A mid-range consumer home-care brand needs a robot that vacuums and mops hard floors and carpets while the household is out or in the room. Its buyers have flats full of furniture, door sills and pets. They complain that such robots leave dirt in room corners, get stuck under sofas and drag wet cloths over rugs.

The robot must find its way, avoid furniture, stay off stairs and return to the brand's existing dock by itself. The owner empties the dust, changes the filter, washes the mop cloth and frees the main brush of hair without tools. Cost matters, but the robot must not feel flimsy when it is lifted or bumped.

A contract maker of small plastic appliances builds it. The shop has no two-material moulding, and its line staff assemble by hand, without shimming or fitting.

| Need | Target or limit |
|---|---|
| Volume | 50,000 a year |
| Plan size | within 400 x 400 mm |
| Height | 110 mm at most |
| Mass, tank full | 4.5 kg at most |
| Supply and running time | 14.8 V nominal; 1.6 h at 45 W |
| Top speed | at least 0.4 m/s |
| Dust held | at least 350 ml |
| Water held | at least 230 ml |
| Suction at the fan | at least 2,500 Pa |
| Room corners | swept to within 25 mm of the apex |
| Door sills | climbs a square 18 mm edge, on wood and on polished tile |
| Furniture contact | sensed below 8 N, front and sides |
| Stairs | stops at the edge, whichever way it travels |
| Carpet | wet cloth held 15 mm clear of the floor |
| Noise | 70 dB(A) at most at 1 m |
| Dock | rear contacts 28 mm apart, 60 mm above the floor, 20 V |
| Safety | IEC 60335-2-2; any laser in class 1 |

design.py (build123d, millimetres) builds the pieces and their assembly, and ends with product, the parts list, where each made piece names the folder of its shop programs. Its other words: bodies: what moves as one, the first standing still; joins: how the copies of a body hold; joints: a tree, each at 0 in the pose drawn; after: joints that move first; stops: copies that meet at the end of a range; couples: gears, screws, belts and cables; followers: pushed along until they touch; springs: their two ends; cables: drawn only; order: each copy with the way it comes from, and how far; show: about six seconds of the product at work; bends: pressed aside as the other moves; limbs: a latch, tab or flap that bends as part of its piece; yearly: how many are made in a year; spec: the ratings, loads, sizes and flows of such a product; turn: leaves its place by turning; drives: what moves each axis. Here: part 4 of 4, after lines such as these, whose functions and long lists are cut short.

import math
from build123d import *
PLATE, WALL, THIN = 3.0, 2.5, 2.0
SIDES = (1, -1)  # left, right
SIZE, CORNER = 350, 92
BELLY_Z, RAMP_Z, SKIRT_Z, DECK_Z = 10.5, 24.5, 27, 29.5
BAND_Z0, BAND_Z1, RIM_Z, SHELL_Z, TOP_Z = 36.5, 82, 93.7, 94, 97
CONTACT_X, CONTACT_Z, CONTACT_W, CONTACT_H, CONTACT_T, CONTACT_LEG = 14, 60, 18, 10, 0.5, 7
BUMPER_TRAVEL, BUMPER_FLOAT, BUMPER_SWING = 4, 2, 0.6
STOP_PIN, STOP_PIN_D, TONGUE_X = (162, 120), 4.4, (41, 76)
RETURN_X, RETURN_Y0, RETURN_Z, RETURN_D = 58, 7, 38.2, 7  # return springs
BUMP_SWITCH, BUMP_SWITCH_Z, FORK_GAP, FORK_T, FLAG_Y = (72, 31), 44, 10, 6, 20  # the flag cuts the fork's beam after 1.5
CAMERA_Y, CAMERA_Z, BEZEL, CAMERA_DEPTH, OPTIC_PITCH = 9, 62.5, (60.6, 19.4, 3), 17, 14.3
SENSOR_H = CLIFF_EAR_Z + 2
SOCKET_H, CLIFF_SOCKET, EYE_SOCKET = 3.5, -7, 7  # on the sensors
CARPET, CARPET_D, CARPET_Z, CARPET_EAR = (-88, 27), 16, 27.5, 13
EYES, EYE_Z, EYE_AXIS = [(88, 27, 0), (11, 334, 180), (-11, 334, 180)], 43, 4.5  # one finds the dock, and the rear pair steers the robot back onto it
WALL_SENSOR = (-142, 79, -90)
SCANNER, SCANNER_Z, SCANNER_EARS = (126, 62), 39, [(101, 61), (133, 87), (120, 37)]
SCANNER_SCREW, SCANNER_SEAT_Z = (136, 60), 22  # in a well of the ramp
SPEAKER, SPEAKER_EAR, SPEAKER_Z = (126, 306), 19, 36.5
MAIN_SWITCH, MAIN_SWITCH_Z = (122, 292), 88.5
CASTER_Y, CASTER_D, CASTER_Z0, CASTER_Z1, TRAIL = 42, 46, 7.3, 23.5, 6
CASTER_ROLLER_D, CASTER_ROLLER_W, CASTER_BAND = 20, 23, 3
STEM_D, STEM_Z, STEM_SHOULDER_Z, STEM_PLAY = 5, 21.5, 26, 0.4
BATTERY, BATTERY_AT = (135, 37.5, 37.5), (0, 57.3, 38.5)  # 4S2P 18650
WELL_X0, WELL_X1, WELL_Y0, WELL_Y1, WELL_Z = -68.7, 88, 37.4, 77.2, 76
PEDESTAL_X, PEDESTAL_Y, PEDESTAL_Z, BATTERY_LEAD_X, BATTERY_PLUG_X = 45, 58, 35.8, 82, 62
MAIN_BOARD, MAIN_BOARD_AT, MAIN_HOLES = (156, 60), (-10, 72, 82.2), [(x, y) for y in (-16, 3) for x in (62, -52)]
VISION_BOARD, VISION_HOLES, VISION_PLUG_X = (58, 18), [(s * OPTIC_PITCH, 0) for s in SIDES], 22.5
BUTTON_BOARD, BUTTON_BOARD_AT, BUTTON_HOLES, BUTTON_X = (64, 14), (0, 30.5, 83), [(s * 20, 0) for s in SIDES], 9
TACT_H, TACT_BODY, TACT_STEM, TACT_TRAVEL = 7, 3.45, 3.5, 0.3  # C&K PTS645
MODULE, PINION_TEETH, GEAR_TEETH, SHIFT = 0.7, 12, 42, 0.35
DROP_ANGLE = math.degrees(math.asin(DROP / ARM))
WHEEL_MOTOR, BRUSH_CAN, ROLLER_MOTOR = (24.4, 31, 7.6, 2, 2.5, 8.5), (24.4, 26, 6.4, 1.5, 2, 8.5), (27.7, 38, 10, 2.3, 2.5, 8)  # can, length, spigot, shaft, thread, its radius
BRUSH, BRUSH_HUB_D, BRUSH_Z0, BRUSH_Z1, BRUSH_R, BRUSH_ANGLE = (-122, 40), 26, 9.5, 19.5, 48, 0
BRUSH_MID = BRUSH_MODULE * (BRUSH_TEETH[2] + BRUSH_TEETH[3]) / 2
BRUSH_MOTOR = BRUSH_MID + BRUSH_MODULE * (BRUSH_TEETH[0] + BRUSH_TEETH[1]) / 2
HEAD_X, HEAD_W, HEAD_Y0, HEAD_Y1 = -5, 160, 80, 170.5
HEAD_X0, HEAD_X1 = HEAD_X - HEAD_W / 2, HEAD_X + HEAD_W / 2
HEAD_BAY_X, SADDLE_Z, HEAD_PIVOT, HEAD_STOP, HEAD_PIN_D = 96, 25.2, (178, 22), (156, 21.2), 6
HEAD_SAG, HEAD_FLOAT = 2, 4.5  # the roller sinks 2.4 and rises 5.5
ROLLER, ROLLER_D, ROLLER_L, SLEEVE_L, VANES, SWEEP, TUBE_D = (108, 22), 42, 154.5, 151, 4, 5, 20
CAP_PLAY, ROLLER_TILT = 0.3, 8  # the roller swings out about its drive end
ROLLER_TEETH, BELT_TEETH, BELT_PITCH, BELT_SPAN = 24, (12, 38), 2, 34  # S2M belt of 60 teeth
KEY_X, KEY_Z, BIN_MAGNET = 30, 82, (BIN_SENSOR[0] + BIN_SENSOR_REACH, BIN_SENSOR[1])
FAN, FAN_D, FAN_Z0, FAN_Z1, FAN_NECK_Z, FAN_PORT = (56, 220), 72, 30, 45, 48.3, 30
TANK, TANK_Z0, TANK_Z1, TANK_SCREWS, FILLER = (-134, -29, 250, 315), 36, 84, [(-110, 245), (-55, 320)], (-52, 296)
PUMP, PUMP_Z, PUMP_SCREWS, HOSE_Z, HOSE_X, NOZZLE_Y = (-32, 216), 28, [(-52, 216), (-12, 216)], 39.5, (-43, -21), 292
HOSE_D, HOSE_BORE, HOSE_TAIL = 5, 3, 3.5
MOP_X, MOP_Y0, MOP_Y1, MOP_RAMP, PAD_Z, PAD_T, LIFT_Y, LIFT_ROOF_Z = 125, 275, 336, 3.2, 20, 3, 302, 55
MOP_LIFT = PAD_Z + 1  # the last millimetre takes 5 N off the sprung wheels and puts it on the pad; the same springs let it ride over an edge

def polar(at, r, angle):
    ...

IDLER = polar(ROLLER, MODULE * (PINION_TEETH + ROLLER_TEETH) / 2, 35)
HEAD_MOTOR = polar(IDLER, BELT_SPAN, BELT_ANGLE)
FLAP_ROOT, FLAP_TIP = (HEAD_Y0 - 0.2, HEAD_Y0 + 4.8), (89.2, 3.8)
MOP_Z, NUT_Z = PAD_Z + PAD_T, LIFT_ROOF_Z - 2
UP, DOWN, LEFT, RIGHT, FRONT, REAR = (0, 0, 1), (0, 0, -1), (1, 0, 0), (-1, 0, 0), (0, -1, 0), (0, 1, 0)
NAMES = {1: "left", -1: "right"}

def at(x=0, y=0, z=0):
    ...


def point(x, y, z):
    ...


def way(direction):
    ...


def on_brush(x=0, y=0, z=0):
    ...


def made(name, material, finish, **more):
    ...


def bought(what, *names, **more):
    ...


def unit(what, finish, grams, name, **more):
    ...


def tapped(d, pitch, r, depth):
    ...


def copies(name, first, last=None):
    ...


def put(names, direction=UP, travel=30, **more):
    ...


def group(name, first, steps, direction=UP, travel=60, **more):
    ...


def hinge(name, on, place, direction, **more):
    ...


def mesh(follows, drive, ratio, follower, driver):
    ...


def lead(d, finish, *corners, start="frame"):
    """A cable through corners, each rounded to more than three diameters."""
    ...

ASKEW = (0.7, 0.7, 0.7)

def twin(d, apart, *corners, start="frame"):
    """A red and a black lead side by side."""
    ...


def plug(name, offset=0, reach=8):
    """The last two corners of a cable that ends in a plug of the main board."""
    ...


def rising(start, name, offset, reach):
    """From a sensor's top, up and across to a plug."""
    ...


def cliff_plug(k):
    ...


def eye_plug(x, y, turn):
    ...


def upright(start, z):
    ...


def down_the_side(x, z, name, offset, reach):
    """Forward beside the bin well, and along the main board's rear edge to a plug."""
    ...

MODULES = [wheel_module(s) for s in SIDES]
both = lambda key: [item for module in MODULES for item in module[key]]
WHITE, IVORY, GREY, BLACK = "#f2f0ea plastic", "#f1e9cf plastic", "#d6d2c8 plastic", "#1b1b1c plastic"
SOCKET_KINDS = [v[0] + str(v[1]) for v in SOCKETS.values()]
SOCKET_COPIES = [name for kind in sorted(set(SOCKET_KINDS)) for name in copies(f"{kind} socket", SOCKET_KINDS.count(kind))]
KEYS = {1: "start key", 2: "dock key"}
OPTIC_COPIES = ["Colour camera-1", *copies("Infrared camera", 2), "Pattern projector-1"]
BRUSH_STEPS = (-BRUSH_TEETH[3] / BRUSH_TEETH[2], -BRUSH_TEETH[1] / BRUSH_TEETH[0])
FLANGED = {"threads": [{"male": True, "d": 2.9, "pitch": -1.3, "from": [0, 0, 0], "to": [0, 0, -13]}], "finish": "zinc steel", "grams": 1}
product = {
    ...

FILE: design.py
    "pieces": {
        **made("Chassis", "ABS", GREY), **made("Top shell", "ABS", WHITE), **made("Top cover", "ABS", WHITE), **made("Front cover", "ABS", GREY),
        **made("Rear panel", "ABS", WHITE),
        **made("Charging contact", "brass C260", "nickel"), **made("Button", "ABS", GREY),
        **made("Lower rim", "PC-ABS", IVORY), **made("Upper rim", "PC-ABS", IVORY), **made("Bumper window", "PC", "#140b0d plastic"),
        **made("Bumper strip", "ABS", GREY), **made("Return spring", "stainless steel 304", "stainless steel"),
        **made("Camera housing", "ABS", BLACK), **made("Camera bezel", "ABS", "chrome"), **made("Main board", "FR4", "green"),
        **made("Vision board", "FR4", "green"), **made("Button board", "FR4", "green"),
        **made("Left arm case", "PA6-GF30", BLACK), **made("Right arm case", "PA6-GF30", BLACK), **made("Left arm cover", "PA6-GF30", BLACK),
        **made("Right arm cover", "PA6-GF30", BLACK),
        **made("Left wheel housing", "ABS", WHITE), **made("Right wheel housing", "ABS", WHITE), **made("Wheel spring", "spring steel", "spring steel"),
        **made("Wheel pinion", "sintered bronze", "bronze"), **made("First gear", "PA6", IVORY), **made("Second gear", "acetal (POM)", WHITE),
        **made("Axle gear", "PA6", IVORY), **made("Axle", "cold-heading steel C10C", "zinc steel"),
        **made("Wheel hub", "ABS", BLACK), **made("Hub cap", "ABS", "#35322e plastic"), **made("Tyre", "TPE", "#2c2c2a rubber"),
        **made("Caster body", "acetal (POM)", GREY), **made("Caster roller", "PA6", "#c4bea2 plastic"),
        **made("Caster stem", "cold-heading steel C10C", "zinc steel"),
        **made("Brush case", "ABS", BLACK), **made("Brush lid", "ABS", BLACK), **made("Brush pinion", "acetal (POM)", "#e0c35a plastic"),
        **made("Brush gear", "PA6", IVORY), **made("Brush shaft", "acetal (POM)", WHITE),
        **made("Brush hub", "TPU", GREY), **made("Brush seal", "felt", "grey felt"),
        **made("Head hood", "ABS", "#3a3634 plastic"), **made("Drive case", "ABS", GREY), **made("Drive cover", "ABS", GREY), **made("Idle plate", "ABS", GREY),
        **made("Head cover", "ABS", GREY), **made("Head retainer", "acetal (POM)", BLACK),
        **made("Flap", "TPU", "#e2dccb rubber"), **made("Floor strip", "TPU", "#9a9478 rubber"), **made("Throat", "silicone", "#555555 rubber", flexible=True),
        **made("Roller sleeve", "TPE", "#c9c3ac rubber"),
        **made("Roller tube", "aluminium 6063-T6", "aluminium"), **made("Drive plug", "PA6", GREY), **made("Idle plug", "PA6", GREY),
        **made("End cap", "ABS", GREY),
        **made("Roller gear", "acetal (POM)", WHITE), **made("Pulley gear", "PA6", IVORY), **made("Motor pulley", "acetal (POM)", BLACK),
        **made("Bin", "PC", "clear"), **made("Bin lid", "PC", "clear"), **made("Exhaust duct", "ABS", BLACK), **made("Tank", "ABS", "#b9cfdc plastic"),
        **made("Tank floor", "ABS", "#b9cfdc plastic"), **made("Tank plug", "silicone", "#555555 rubber"),
        **made("Outlet gasket", "foam", "black foam"), **made("Fan gasket", "foam", "black foam"),
        **made("Lid gasket", "foam", "black foam"), **made("Filter gasket", "foam", "black foam"), **made("Filler gasket", "foam", "black foam"),
        **made("Duct lining", "foam", "grey foam"), **made("Battery pad", "foam", "black foam"),
        **made("Mop carrier", "ABS", GREY), **made("Mop pad", "felt", "#cfc8bc felt"), **made("Guide pin", "cold-heading steel C10C", "zinc steel"),
        **bought("TAPPING 2.9x9.5", "Shell screw", "Cover screw", "Panel screw", "Camera screw", "Housing screw", "Retainer screw", "Duct screw", "Tank screw",
                 "Pump screw"),
        **bought("TAPPING 2.9x9.5", "Cliff screw", "Sensor screw"), **bought("TAPPING 2.9x13", "Brush case screw"),
        **bought("TAPPING 2.2x13", "Bumper switch screw"), **bought("TAPPING 1.9x10", "Drop switch screw"),
        **bought("TAPPING 2.2x6.5", "Strip screw", "Vision screw", "Board screw", "Button screw", "Head screw"),
        **bought("TAPPING 2.2x9.5", "Arm screw", "Drive screw", "Brush screw"),
        **bought("washer-head tapping screw 2.9 x 13", "Fan screw", **FLANGED),
        # The motors' screws have a nylon locking patch.
        **bought("ISO7045 M2.5x5", "Wheel motor screw", "Roller motor screw"), **bought("ISO7045 M2x5", "Brush motor screw"),
        **bought("ISO7045 M1.6x4", "Lift motor screw"), **bought("ISO7045 M3x8", "Scanner screw"), **bought("INSERT M4x6", "Lift nut"),
        **bought("ISO2338 2x14", "Gear pin"), **bought("ISO2338 2x18", "Pulley pin"), **bought("ISO2338 3x14", "Roller pin"),
        **unit("steel pin 3 x 40, knurled at one end", "steel", 2.2, "Caster pin"), **bought("DIN6799 3.2", "Caster clip"),
        **unit("steel pin 2 x 14, knurled at one end", "steel", 0.35, "Hinge pin"), **bought("MAGNET 6x3", "Bin magnet"),
        **unit("self-adhesive hook tape 10 x 180", WHITE, 0.7, "Hook tape", material="PA6"),
        **unit("oiled sintered bronze flanged bush 4 x 6 x 10, knurled outside", "bronze", 1.2, "Caster bush", material="sintered bronze"),
        **bought("BEARING 623", "Bearing inner ring", "Bearing outer ring"), **bought("MAGNET 8x3", "Cover magnet", "Shell magnet"),
        **bought("SWITCH rocker", "Main switch"),
        **unit("sintered bronze bush 6 x 9 x 10, knurled outside", "bronze", 2.5, "Axle bush", material="sintered bronze"),
        **unit("sintered bronze bush 8 x 11 x 6, knurled outside", "bronze", 2, "Roller bush", material="sintered bronze"),
        **unit("370 DC motor 14.4 V 6 W with Hall encoder", "zinc steel", 57, "Wheel motor", threads=tapped(2.5, 0.45, WHEEL_MOTOR[5], -4.5)),
        **unit("370 DC motor 14.4 V 6 W with Hall encoder", "blackened steel", 3, "Wheel rotor"),
        **unit("280 DC motor 14.4 V 2 W, knurled shaft", "zinc steel", 42, "Brush motor", threads=tapped(2, 0.4, BRUSH_CAN[5], -4.5)),
        **unit("280 DC motor 14.4 V 2 W, knurled shaft", "steel", 0.4, "Brush rotor"),
        **unit("385 DC motor 14.4 V 16 W with Hall encoder, knurled shaft", "zinc steel", 86, "Roller motor", threads=tapped(2.5, 0.45, ROLLER_MOTOR[5], -4.5)),
        **unit("385 DC motor 14.4 V 16 W with Hall encoder, knurled shaft", "blackened steel", 4, "Roller rotor"),
        **unit("N20 gear motor 12 V 0.5 W with Hall encoder and M4 lead screw", "brass", 12, "Lift motor", threads=tapped(1.6, 0.35, 4.5, 3)),
        **unit("N20 gear motor 12 V 0.5 W with Hall encoder and M4 lead screw", "steel", 3, "Lift screw",
               threads=[{"male": True, "d": 4, "pitch": 0.7, "from": [0, 0, -1], "to": [0, 0, -32]}]),
        **unit("brushless fan motor 14.4 V 28 W, 3,300 Pa, with volute and driver", BLACK, 150, "Blower"),
        **unit("brushless fan motor 14.4 V 28 W, 3,300 Pa, with volute and driver", GREY, 35, "Impeller"),
        **unit("rubber isolation bush 6 x 9 with spacer sleeve", "black rubber", 0.3, "Fan mount", material="rubber"),
        **unit("peristaltic pump 5 V 1 W, 45 ml/min", WHITE, 42, "Pump"),
        **unit("silicone hose 3 x 5", "clear", 0.3, "Tank hose", material="silicone", tube=HOSE_D),
        **unit("silicone hose 3 x 5", "clear", 0.9, "Mop hose", material="silicone", tube=HOSE_D),
        **unit("laser scanner with spindle motor 5 V 1.5 W, class 1", BLACK, 70, "Scanner base",
               threads=[{"male": False, "d": 3, "pitch": 0.5, "from": [*SCANNER_SCREW, SCANNER_SEAT_Z + THIN], "to": [*SCANNER_SCREW, SCANNER_SEAT_Z + 10]}]),
        **unit("laser scanner with spindle motor 5 V 1.5 W, class 1", BLACK, 25, "Scanner head"),
        **unit("lithium-ion battery pack 4S2P 14.8 V 5.2 Ah with protection and thermistor", "#2459b3 plastic", 420, "Battery"),
        **unit("JST XH plug, 5 pins", IVORY, 0.6, "Battery plug"),
        **unit("self-adhesive polyurethane film 68 x 21 x 0.3, die-cut", "black rubber", 0.5, "Inlet flap", material="TPU"),
        **unit("pleated HEPA filter 177 x 32 x 10", WHITE, 18, "Filter"), **unit("acrylic light pipe 3 x 10.6", "clear", 0.1, "Light pipe", material="acrylic"),
        **unit("infrared cliff sensor 3.3 V, with socket", "#2a1f20 plastic", 3, "Cliff sensor"),
        **unit("ultrasonic carpet sensor 3.3 V, with socket", "#4a4340 plastic", 5, "Carpet sensor"),
        **unit("infrared receiver module 3.3 V, with socket", BLACK, 2, "Infrared eye"),
        **unit("infrared distance sensor 3.3 V, emitter and photodiode, with socket", BLACK, 3, "Wall sensor"),
        **unit("Hall sensor module 3.3 V, with socket", BLACK, 1.5, "Bin sensor"),
        **unit("slotted photo-interrupter 3.3 V, 10 mm gap, with socket", BLACK, 1.5, "Bumper switch"),
        **unit("microswitch D2F-L, hinge lever", BLACK, 0.5, "Drop switch"),
        **unit("microswitch D2F-L, hinge lever", "stainless steel", 0.1, "Drop switch lever"),
        **unit("tact switch PTS645, 6 x 6 x 7", "stainless steel", 0.25, "Tact switch"), **unit("tact switch PTS645, 6 x 6 x 7", BLACK, 0.04, "Tact stem"),
        **unit("speaker 8 ohm 1 W", BLACK, 14, "Speaker"), **unit("cover glass 57.6 x 16.4 x 1", "clear", 2.3, "Camera glass", material="glass"),
        **unit("colour camera module, MIPI, 120 degrees", "#3c3d33 plastic", 2, "Colour camera"),
        **unit("infrared camera module", "#8fc3cf plastic", 1, "Infrared camera"),
        **unit("laser pattern projector, class 1", "#8a7a60 plastic", 1, "Pattern projector"),
        **unit("timing belt 120 S2M 4", "black rubber", 0.6, "Belt", material="rubber CR"),
        **unit("nylon bristle tuft", "#5f6258 plastic", 0.4, "Bristle tuft", material="PA6"),
        **{f"{kind} socket": {"bought": f"JST {kind[:2]} side-entry socket with plug, {kind[2:]} pins", "finish": IVORY, "grams": 0.6}
           for kind in SOCKET_KINDS if kind != "FH10"},
        **unit("Hirose FH12 flat-cable socket, 10 pins", IVORY, 0.2, "FH10 socket"),
    },
    "bodies": {
        "frame": ["Chassis-1"],
        "bumper": ["Lower rim-1", "Bumper window-1", "Upper rim-1", "Bumper strip-1", *copies("Strip screw", 8)],
        **MODULES[0]["bodies"], **MODULES[1]["bodies"],
        "caster": ["Caster body-1", "Caster stem-1", "Caster clip-1", "Caster pin-1"], "caster roller": ["Caster roller-1"],
        "side brush": ["Brush shaft-1", "Brush hub-1", "Bristle tuft-1", "Brush screw-1"], "brush gear": ["Brush gear-1"],
        "brush rotor": ["Brush rotor-1", "Brush pinion-1"],
        "head": ["Head hood-1", "Drive case-1", "Drive cover-1", "Idle plate-1", *copies("Head screw", 4), *copies("Drive screw", 3), "Roller motor-1",
                 *copies("Roller motor screw", 2), "Belt-1", "Pulley pin-1",
                 "Roller bush-1", "Bearing outer ring-1", "End cap-1", "Head cover-1", "Flap-1", "Floor strip-1"],
        "roller": ["Roller gear-1", "Drive plug-1", "Roller tube-1", "Roller sleeve-1", "Idle plug-1", "Roller pin-1", "Bearing inner ring-1"],
        "pulley": ["Pulley gear-1"], "roller rotor": ["Roller rotor-1", "Motor pulley-1"],
        "fan": ["Impeller-1"], "scanner": ["Scanner head-1"], "mop": ["Mop carrier-1", "Mop pad-1", "Lift nut-1", *copies("Guide pin", 2), *copies("Hook tape", 2)],
        "lift screw": ["Lift screw-1"],
        **{key: [f"Button-{k}", f"Tact stem-{k}"] for k, key in KEYS.items()},
    },
    "joins": [
        *both("joins"),
        *[[a, b, "press"] for a, b in (
            ("Caster bush-1", "Front cover-1"), *((c, "Mop carrier-1") for c in copies("Guide pin", 2)), *((c, "Bin-1") for c in copies("Hinge pin", 2)),
            ("Caster stem-1", "Caster body-1"), ("Caster pin-1", "Caster body-1"), ("Gear pin-5", "Brush case-1"), ("Axle bush-3", "Brush case-1"),
            ("Brush pinion-1", "Brush rotor-1"),
            ("Pulley pin-1", "Drive case-1"), ("Roller bush-1", "Drive case-1"), ("Motor pulley-1", "Roller rotor-1"), ("Roller sleeve-1", "Roller tube-1"),
            ("Roller pin-1", "Idle plug-1"), ("Roller pin-1", "Bearing inner ring-1"), ("Bearing outer ring-1", "End cap-1"),
            ("Tank plug-1", "Tank-1"), ("Tank hose-1", "Tank-1"), ("Tank hose-1", "Pump-1"), ("Mop hose-1", "Pump-1"), ("Mop hose-1", "Chassis-1"),
            *((c, "Blower-1") for c in copies("Fan mount", 3)), *((f"Button-{k}", f"Tact stem-{k}") for k in KEYS))],
        *[[a, b, "glue"] for a, b in (
            ("Bristle tuft-1", "Brush hub-1"), ("Camera glass-1", "Camera housing-1"), ("Camera bezel-1", "Camera housing-1"), ("Brush seal-1", "Brush case-1"),
            ("Bin magnet-1", "Bin-1"), ("Inlet flap-1", "Bin-1"), *((c, "Mop carrier-1") for c in copies("Hook tape", 2)), ("Outlet gasket-1", "Top shell-1"), ("Fan gasket-1", "Blower-1"),
            ("Lid gasket-1", "Bin lid-1"), ("Filter gasket-1", "Filter-1"), ("Filler gasket-1", "Tank-1"), ("Light pipe-1", "Top shell-1"),
            *((c, "Rear panel-1") for c in copies("Charging contact", 2)),
            ("Duct lining-1", "Exhaust duct-1"), ("Drive plug-1", "Roller tube-1"), ("Idle plug-1", "Roller tube-1"),
            *((c, "Battery-1") for c in copies("Battery pad", 2)),
            *((c, "Top cover-1") for c in copies("Cover magnet", 4)), *((c, "Top shell-1") for c in copies("Shell magnet", 4)))],
        ["Throat-1", "Top shell-1", "snap"],  # its lower cuff is stretched into the groove of the head's chimney, and moves with it
        ["Lift nut-1", "Mop carrier-1", "press"],  # a knurled insert, sunk in hot
        ["Battery plug-1", "Battery-1", "press"],  # its contacts and detent hold it
        ["Main switch-1", "Top shell-1", "press"],  # it snaps in by its own wings
        *[["Mop pad-1", c, "glue"] for c in copies("Hook tape", 2)],  # its loops cling to the hooks, and it peels off for washing
        ["Bin lid-1", "Bin-1", "snap"], ["Lower rim-1", "Bumper window-1", "weld"], ["Upper rim-1", "Bumper window-1", "weld"],
        ["Tank floor-1", "Tank-1", "weld"], ["Head cover-1", "Head hood-1", "snap"], ["Flap-1", "Head cover-1", "snap"],
        ["Floor strip-1", "Head cover-1", "snap"],
        *[[a, b, "magnet"] for a, b in zip(copies("Cover magnet", 4), copies("Shell magnet", 4))],
        *[[c, "Vision board-1", "solder"] for c in OPTIC_COPIES], *[[c, "Main board-1", "solder"] for c in SOCKET_COPIES],
        *[[c, "Button board-1", "solder"] for c in copies("Tact switch", 2)],
    ],
    "joints": [
        *both("joints"),
        # The bumper also floats 2 to either side, riding back on its pins' flanks, and from rest it swings about either pin
        {"name": "bumper", "type": "turn-slide", "on": "frame", "moves": "bumper", "at": point(0, STOP_PIN[1], DECK_Z), "axis": way(REAR), "about": way(UP),
         "range": {"slide": [0, BUMPER_TRAVEL], "turn": [-BUMPER_SWING, BUMPER_SWING]},
         "after": {"bumper.slide": BUMPER_TRAVEL / 2}},
        hinge("caster", "frame", at(0, CASTER_Y, STEM_Z), UP), hinge("caster roller", "caster", at(0, CASTER_Y + TRAIL, CASTER_ROLLER_D / 2), LEFT),
        hinge("side brush", "frame", on_brush(), UP), hinge("brush gear", "frame", on_brush(BRUSH_MID), UP),
        hinge("brush rotor", "frame", on_brush(BRUSH_MOTOR), UP),
        hinge("head", "frame", at(0, *HEAD_PIVOT), RIGHT, range=[-HEAD_SAG, HEAD_FLOAT], holds_by="load"), hinge("roller", "head", at(HEAD_X, *ROLLER), LEFT),
        hinge("pulley", "head", at(HEAD_X1, *IDLER), LEFT),
        hinge("roller rotor", "head", at(HEAD_X1, *HEAD_MOTOR), LEFT), hinge("fan", "frame", at(*FAN, FAN_Z0), UP),
        hinge("scanner", "frame", at(*SCANNER, SCANNER_Z), UP),
        {"name": "mop", "type": "slide", "on": "frame", "moves": "mop", "at": point(0, LIFT_Y, MOP_Z), "axis": way(DOWN), "range": [0, MOP_LIFT]},
        hinge("lift screw", "frame", at(0, LIFT_Y, LIFT_ROOF_Z), UP),
        *[{"name": key, "type": "slide", "on": "frame", "moves": key, "at": point(s * BUTTON_X, BUTTON_BOARD_AT[1], SHELL_Z), "axis": way(DOWN),
           "range": [0, TACT_TRAVEL]} for s, key in zip(SIDES, KEYS.values())],
    ],
    "followers": both("followers"),
    "limbs": [{"name": "flap", "of": "Flap-1", "box": [[HEAD_X0 - 2, FLAP_ROOT[0], 0], [HEAD_X1 + 2, FLAP_TIP[0] + 2, BELLY_Z - 1.5]],
               "at": point(HEAD_X, FLAP_ROOT[0] + 2.8, BELLY_Z - 1.5), "axis": way(LEFT), "range": [0, 15]}],
    "stops": [
        *both("stops"), {"joint": "bumper.slide", "at": 0, "between": ["Bumper strip-1", "Chassis-1"]},
        {"joint": "bumper.slide", "at": BUMPER_TRAVEL, "between": ["Lower rim-1", "Chassis-1"]},
        {"joint": "head", "at": -HEAD_SAG, "between": ["Drive cover-1", "Chassis-1"]},
        {"joint": "head", "at": HEAD_FLOAT, "between": ["Drive case-1", "Top shell-1"]},
        {"joint": "mop", "at": 0, "between": ["Mop carrier-1", "Chassis-1"]}, {"joint": "mop", "at": MOP_LIFT, "between": ["Guide pin-1", "Chassis-1"]},
        *[{"joint": key, "at": TACT_TRAVEL, "between": [f"Tact stem-{k}", f"Tact switch-{k}"]} for k, key in KEYS.items()],
    ],
    "couples": [
        *both("couples"), mesh("brush gear", "side brush", BRUSH_STEPS[0], "Brush gear-1", "Brush shaft-1"),
        mesh("brush rotor", "brush gear", BRUSH_STEPS[1], "Brush pinion-1", "Brush gear-1"),
        mesh("pulley", "roller", -ROLLER_TEETH / PINION_TEETH, "Pulley gear-1", "Roller gear-1"),
        {"follows": "roller rotor", "drive": "pulley", "between": ["Motor pulley-1", "Pulley gear-1"], "belt": "Belt-1"},
        mesh("lift screw", "mop", 360 / 0.7, "Lift screw-1", "Lift nut-1"),
    ],
    "drives": [
        *both("drives"),
        {"joint": "side brush", "by": ["Brush motor-1", "Brush rotor-1"], "rated": 0.05, "peak": 0.12, "speed": 1200},  # 3 mN m at 4,200 rpm, 7.3 at the driver's limit; 20.8:1, 80%
        {"joint": "roller", "by": ["Roller motor-1", "Roller rotor-1"], "rated": 0.07, "peak": 0.15, "speed": 7800},  # 13 mN m at 8,200 rpm, 28 at the driver's limit; 6.3:1, 85%
        {"joint": "fan", "by": ["Blower-1", "Impeller-1"], "rated": 0.009, "peak": 0.02, "speed": 120000},
        {"joint": "scanner", "by": ["Scanner base-1", "Scanner head-1"], "rated": 0.003, "peak": 0.008, "speed": 2160},
        {"joint": "mop", "by": ["Lift motor-1", "Lift screw-1"], "rated": 20, "peak": 40, "speed": 4},  # 10 mN m at 340 rpm on M4, 20 at the driver's limit
    ],
    "springs": [*both("springs"), *[{"copy": c, "from": ["bumper", point(s * RETURN_X, RETURN_Y0, RETURN_Z)],
        "to": ["frame", point(s * RETURN_X, WELL_Y0 - 2.4, RETURN_Z)]} for s, c in zip(SIDES, copies("Return spring", 2))]],
    "bends": [["Throat-1", "Head hood-1"]],
    # Rails: battery 14.8 V (16.8 full), 5 A fuse, 3 A in use; dock 20 V, 1.2 A, into a charger chip that holds 1.2 A and 16.8 V by itself; 5 V, 2 A from a
    # step-down converter that battery or dock feeds, so that the dock wakes a flat robot; 3.3 V, 0.5 A from a regulator. The main switch enables the converter,
    # so that it stops the controller and with it every driver. The computer, and the scanner with the vision board, have 5 V through a switch each.
    # H-bridges on the battery rail, each limited by a shunt: wheels 1 A, roller 1.8 A, side brush 0.33 A, mop lift 0.1 A. The controller reads the last three,
    # and stops a jam; the lift counts its stroke from the upper stop. The blower takes the battery rail and a PWM line, returns its speed, and runs only while
    # the Hall switch finds the bin. The pump hangs on a transistor and the speaker on an amplifier, both at 5 V. Scanner and vision board report to the computer
    # on serial lines, and the colour camera on a flat cable. Cliff, carpet and wall sensors take 3.3 V and go to analogue inputs; dock receivers and the bumper's
    # light forks take 3.3 V, and they, the drop switches and the keys pull inputs to ground; a wheel at full drop stops all drives until it is back.
    # The charger's current signal passes 22 kilohm to its input, which a Schottky diode clamps to the 3.3 V rail.
    # Each motor, switch and the speaker has a plug of its own; the sensors' branched harnesses have one at each sensor. The leads of keys and main switch lie
    # loose, and reach with the top shell held 120 up. A sensor's supply, ground and signal are drawn as one sheathed cable, and serial, PWM, encoder and
    # thermistor lines as part of their unit's pair
    "cables": [
        *both("cables"),
        *twin(2, (0, 2.5, 0), *upright((BATTERY_PLUG_X, BATTERY_AT[1], BATTERY_AT[2] - 6), 20), (BATTERY_LEAD_X, BATTERY_AT[1], 20),
              *plug("battery", 0, BATTERY_LEAD_X - MAIN_BOARD_AT[0] - MAIN_BOARD[0] / 2 - 1)),
        *twin(1.1, ASKEW, (106.8, 70.5, 55), (97, 70.5, 55), *plug("scanner", -2, 27.6)),
        lead(1.4, "white rubber", *upright(cliff_plug(2), 53), (140, 97, 53), (104, 92, 53), (94, 75, 62), *plug("scanner", 2.5, 24.6)),
        lead(1.4, "white rubber", *upright(cliff_plug(3), 76), (-140, 78, 82), *plug("right side", -1.5, 14)),
        lead(1.4, "blue rubber", *upright(eye_plug(*WALL_SENSOR), 72), (-133, 75, 79), *plug("right side", 1.5, 14)),
        *twin(1.1, ASKEW, (BRUSH[0], BRUSH[1] + BRUSH_MOTOR - 6, 71), (BRUSH[0], BRUSH[1] + BRUSH_MOTOR - 6, 80), (-106, 59, 85.8), *plug("brush", 0, 6)),
        *[lead(1.4, "white rubber", *rising(cliff_plug(k), f"{NAMES[s]} front", -2.5 * s, 14.6)) for k, s in enumerate(SIDES)],
        *[lead(1.4, "yellow rubber", *rising((s * (BUMP_SWITCH[0] - 7.5), BUMP_SWITCH[1] - 3, BUMP_SWITCH_Z + FORK_T), f"{NAMES[s]} front", 0, 12))
          for s in SIDES],
        lead(1.4, "blue rubber", *rising(eye_plug(*EYES[0]), "left front", 2.5, 15.6)),
        lead(1.4, "blue rubber", *rising((*CARPET, CARPET_Z + SENSOR_H + SOCKET_H), "right front", -2.5, 15.6)),
        *twin(1.1, ASKEW, (VISION_PLUG_X, 30, CAMERA_Z + 8.5), (VISION_PLUG_X, 30, 77), (38, 30, 77), *plug("camera", 0, 10.6)),
        lead(0.3, "white plastic", *upright((-VISION_PLUG_X, 28.6, CAMERA_Z + 8.5), 80), (-VISION_PLUG_X, 38.8, 80), *plug("colour", 0, 2.2)),
        *twin(1, ASKEW, (-BUTTON_BOARD[0] / 2, BUTTON_BOARD_AT[1], 85.8), (-84, 33, 85.8), (-108, 36, 80), (-138, 55, 80), (-132, 68, 82), *plug("buttons", 0, 14)),
        *twin(1.2, ASKEW, (33.8, HEAD_MOTOR[0] + 12.2, 28), (33.8, 189, 28), (88, 189, 28), (101, 189, 42), (101, 189, 72),
              *down_the_side(101, 72, "roller", 0, 5.5), start="head"),
        *twin(1.5, (0.9, 0.9, 0.9), (FAN[0] + 17, FAN[1], 22), (101, FAN[1], 22), (101, FAN[1], 76), *down_the_side(101, 76, "fan", 0, 7)),
        *[lead(1.5, colour, (x, SIZE - CONTACT_LEG, CONTACT_Z), (x, y, CONTACT_Z + 4), (99, y, z), *down_the_side(99, z, "dock", offset, 8.5))
          for x, y, z, offset, colour in ((5.25, 314, 80, -1, "red rubber"), (-5.25, 316, 82, 1, "black rubber"))],
        *[lead(1.2, "brown rubber", (MAIN_SWITCH[0] + dx, MAIN_SWITCH[1], 71.4), (MAIN_SWITCH[0] + dx, MAIN_SWITCH[1], z - 18), (104, 278, z - 18),
               (104, 250, z), *down_the_side(104, z, "switch", offset, 10))
          for dx, z, offset in ((-3.5, 80, -0.6), (3.5, 78.5, 0.6))],
        *twin(1, ASKEW, (SPEAKER[0], SPEAKER[1] - 4, SPEAKER_Z + 5), (SPEAKER[0], SPEAKER[1] - 4, 52), (101.5, 268, 56), (101.5, 246, 83),
              *down_the_side(101.5, 83, "speaker", 0, 10)),
        *twin(1, ASKEW, (0, LIFT_Y - 9, 81.5), (0, 256, 81.5), (99, 256, 84.5), *down_the_side(99, 84.5, "lift", 0, 10)),
        lead(1.4, "white rubber", *upright(cliff_plug(4), 56), (104, 258, 66), (104, 240, 84), *down_the_side(104, 84, "rear sensors", -4, 8)),
        *[lead(1.4, "blue rubber", *upright(eye_plug(*eye), z), (eye[0], 258, z), (102, 258, z), (102, 238, 81), *down_the_side(102, 81, "rear sensors", offset, 6.5))
          for eye, z, offset in zip(EYES[1:], (70, 72), (-2, 0))],
        lead(1.4, "white rubber", *upright(cliff_plug(5), 82), (-112, 215, 82), *down_the_side(-103, 82, "rear sensors", 4, 8)),
        lead(1.4, "yellow rubber", (BIN_MAGNET[0], BIN_MAGNET[1] + 3, 44), (BIN_MAGNET[0], 238, 44), (-101, 238, 44), (-101, 238, 80),
             *down_the_side(-101, 80, "rear sensors", 2, 9.5)),
        *twin(1, ASKEW, (PUMP[0] - 7.7, 192, PUMP_Z + 9), (-101, 192, PUMP_Z + 9), (-101, 192, 78), *down_the_side(-101, 78, "pump", 0, 5.5)),
    ],
    "order": [
        {"put": ["Chassis-1"]},
        put(["Lift motor-1", "Lift screw-1"], UP, 60), put(copies("Lift motor screw", 2), DOWN, 40),
        *group("mop", "Mop carrier-1", [put("Lift nut-1"), put(copies("Hook tape", 2), DOWN), put("Mop pad-1", DOWN)], DOWN), put(copies("Guide pin", 2), UP, 60),
        put([*copies("Cliff sensor", 6), "Carpet sensor-1", "Speaker-1"], UP, 60), put(copies("Cliff screw", 6)), put([*copies("Infrared eye", 3), "Wall sensor-1", "Bin sensor-1"]),
        put(["Scanner base-1", "Scanner head-1"], UP, 50), put(copies("Sensor screw", 11)), put("Scanner screw-1", DOWN),
        put(copies("Bumper switch", 2), UP, 50), put(copies("Bumper switch screw", 4)),
        *group("brush drive", "Brush case-1", [put(["Axle bush-3", "Gear pin-5"]), put("Brush shaft-1"), put("Brush gear-1"), put("Brush seal-1", DOWN),
                                               *group("brush motor", "Brush lid-1", [put(["Brush motor-1", "Brush rotor-1"], UP, 40),
                                                   put(copies("Brush motor screw", 2), DOWN), put("Brush pinion-1", DOWN)])]),
        put(copies("Brush case screw", 2)),
        *group("head", "Drive case-1", [
            put(["Roller bush-1", "Pulley pin-1"], LEFT), put(["Roller motor-1", "Roller rotor-1"], RIGHT), put(copies("Roller motor screw", 2), LEFT),
            put("Head hood-1", RIGHT, 60), put(copies("Head screw", 2), LEFT),
            put("Roller gear-1", LEFT), put("Pulley gear-1", LEFT), put("Motor pulley-1", LEFT), put("Belt-1", LEFT), put("Drive cover-1", LEFT),
            put(copies("Drive screw", 3), LEFT),
            put("Idle plate-1", RIGHT), put(copies("Head screw", 3, 4), RIGHT), put("Throat-1")], UP, 90),
        put(copies("Head retainer", 2)), put(copies("Retainer screw", 4)), *both("order"),
        *group("blower", ["Blower-1", "Impeller-1"], [put(copies("Fan mount", 3), DOWN), put("Fan gasket-1")]), put(copies("Fan screw", 3)),
        *group("duct", "Exhaust duct-1", [put("Duct lining-1", DOWN)]), put(copies("Duct screw", 2)),
        *group("panel", "Rear panel-1", [put(copies("Charging contact", 2), REAR)], REAR), put(copies("Panel screw", 2)),
        *group("water", "Tank-1", [put("Tank floor-1", DOWN), put("Filler gasket-1"), put("Tank hose-1", FRONT), put("Pump-1", FRONT),
            put("Mop hose-1", REAR)]), put([*copies("Tank screw", 2), *copies("Pump screw", 2)]),
        put(copies("Return spring", 2), UP, 50),
        *group("camera", "Camera housing-1", [*group("optics", "Vision board-1", [put(OPTIC_COPIES, FRONT)], REAR), put(copies("Vision screw", 2), REAR),
            put("Camera glass-1", FRONT), put("Camera bezel-1", FRONT)]),
        put(copies("Camera screw", 2)), *group("main board", "Main board-1", [put(SOCKET_COPIES)]), put(copies("Board screw", 4)),
        *group("top", "Top shell-1", [put([*copies("Shell magnet", 4), "Main switch-1", "Light pipe-1", "Outlet gasket-1"], UP, 50),
                                      *group("buttons", "Button board-1", [*[put([f"Tact switch-{k}", f"Tact stem-{k}"]) for k in KEYS],
                                          put(copies("Button", 2))], DOWN, 70), put(copies("Button screw", 2), DOWN)], UP, 90),
        put(copies("Shell screw", 6), UP, 70),
        *group("bumper", "Bumper window-1", [put("Lower rim-1", DOWN), put("Upper rim-1")], FRONT, 140), put("Bumper strip-1", DOWN, 40),
        put(copies("Strip screw", 8), DOWN),
        *group("battery", "Battery-1", [put(copies("Battery pad", 2), DOWN)], DOWN, 80), put("Battery plug-1", DOWN),
        *group("front cover", "Front cover-1", [put("Caster bush-1", DOWN), *group("caster", "Caster body-1",
            [put("Caster stem-1", DOWN, 40), put("Caster roller-1", DOWN), put("Caster pin-1", LEFT, 50)], DOWN), put("Caster clip-1", RIGHT, 12)], DOWN),
        put(copies("Cover screw", 4), DOWN), *group("side brush", "Brush hub-1", [put("Bristle tuft-1", (*polar((0, 0), 1, BRUSH_ANGLE), 0))], DOWN),
        put("Brush screw-1", DOWN),
        *group("roller", "Roller tube-1", [put("Roller sleeve-1", LEFT, 160), put("Drive plug-1", LEFT), put("Idle plug-1", RIGHT), put("Roller pin-1", RIGHT),
                                           *group("end cap", "End cap-1", [put(["Bearing inner ring-1", "Bearing outer ring-1"], LEFT)], RIGHT)], DOWN,
               turn={"at": point(HEAD_X1 - 1.9, *ROLLER), "axis": way(FRONT), "angle": ROLLER_TILT},
               path=[way((-8, 0, -8 * math.tan(math.radians(ROLLER_TILT)))), way((0, 0, -60))]),

        *group("head cover", "Head cover-1", [put(["Flap-1", "Floor strip-1"], DOWN)], DOWN),
        *group("bin", "Bin-1", [put("Bin magnet-1", DOWN), put("Inlet flap-1"), *group("filter", "Filter-1", [put("Filter gasket-1", REAR)]),
                                *group("lid", "Bin lid-1", [put("Lid gasket-1", DOWN)]), put("Hinge pin-1", LEFT), put("Hinge pin-2", RIGHT)]),
        put("Tank plug-1"), *group("top cover", "Top cover-1", [put(copies("Cover magnet", 4), DOWN)]),
    ],
    "show": [
        {"move": {"left arm": round(DROP_ANGLE, 1), "right arm": round(DROP_ANGLE, 1), "mop": MOP_LIFT, "head": -HEAD_SAG / 2, "scanner": 360, "fan": 1080},
         "seconds": 1.2},
        {"move": {"left wheel": 540, "right wheel": 540, "caster roller": 2160, "side brush": 720, "roller": 1440, "fan": 3240, "scanner": 1080,
                  "head": HEAD_FLOAT, "flap": 15}, "seconds": 2, "steady": True},
        {"move": {"bumper.slide": BUMPER_TRAVEL, "side brush": 840, "roller": 1680, "fan": 3600, "head": -HEAD_SAG / 2, "flap": 0}, "seconds": 0.4},
        {"move": {"bumper.slide": 0, "left wheel": 390, "right wheel": 690, "caster": 90, "side brush": 1200, "roller": 2400, "fan": 4680, "scanner": 1440},
         "seconds": 1.2},
        {"move": {"left wheel": 720, "right wheel": 1020, "caster": 0, "caster roller": 3480, "side brush": 1800, "roller": 3240, "fan": 6120, "scanner": 1800,
                  "mop": 0}, "seconds": 1.4},
    ],
    "spec": {"size": [SIZE, None, SIZE], "grams": 4000, "volts": 14.8, "watts": 45, "run_hours": 1.6,
             "flows": [{"of": "water", "bar": 0.1, "in": point(HOSE_X[0], TANK[2] + 1, HOSE_Z), "out": point(HOSE_X[1], NOZZLE_Y, SKIRT_Z + 1), "bore": 1.2}]},
}
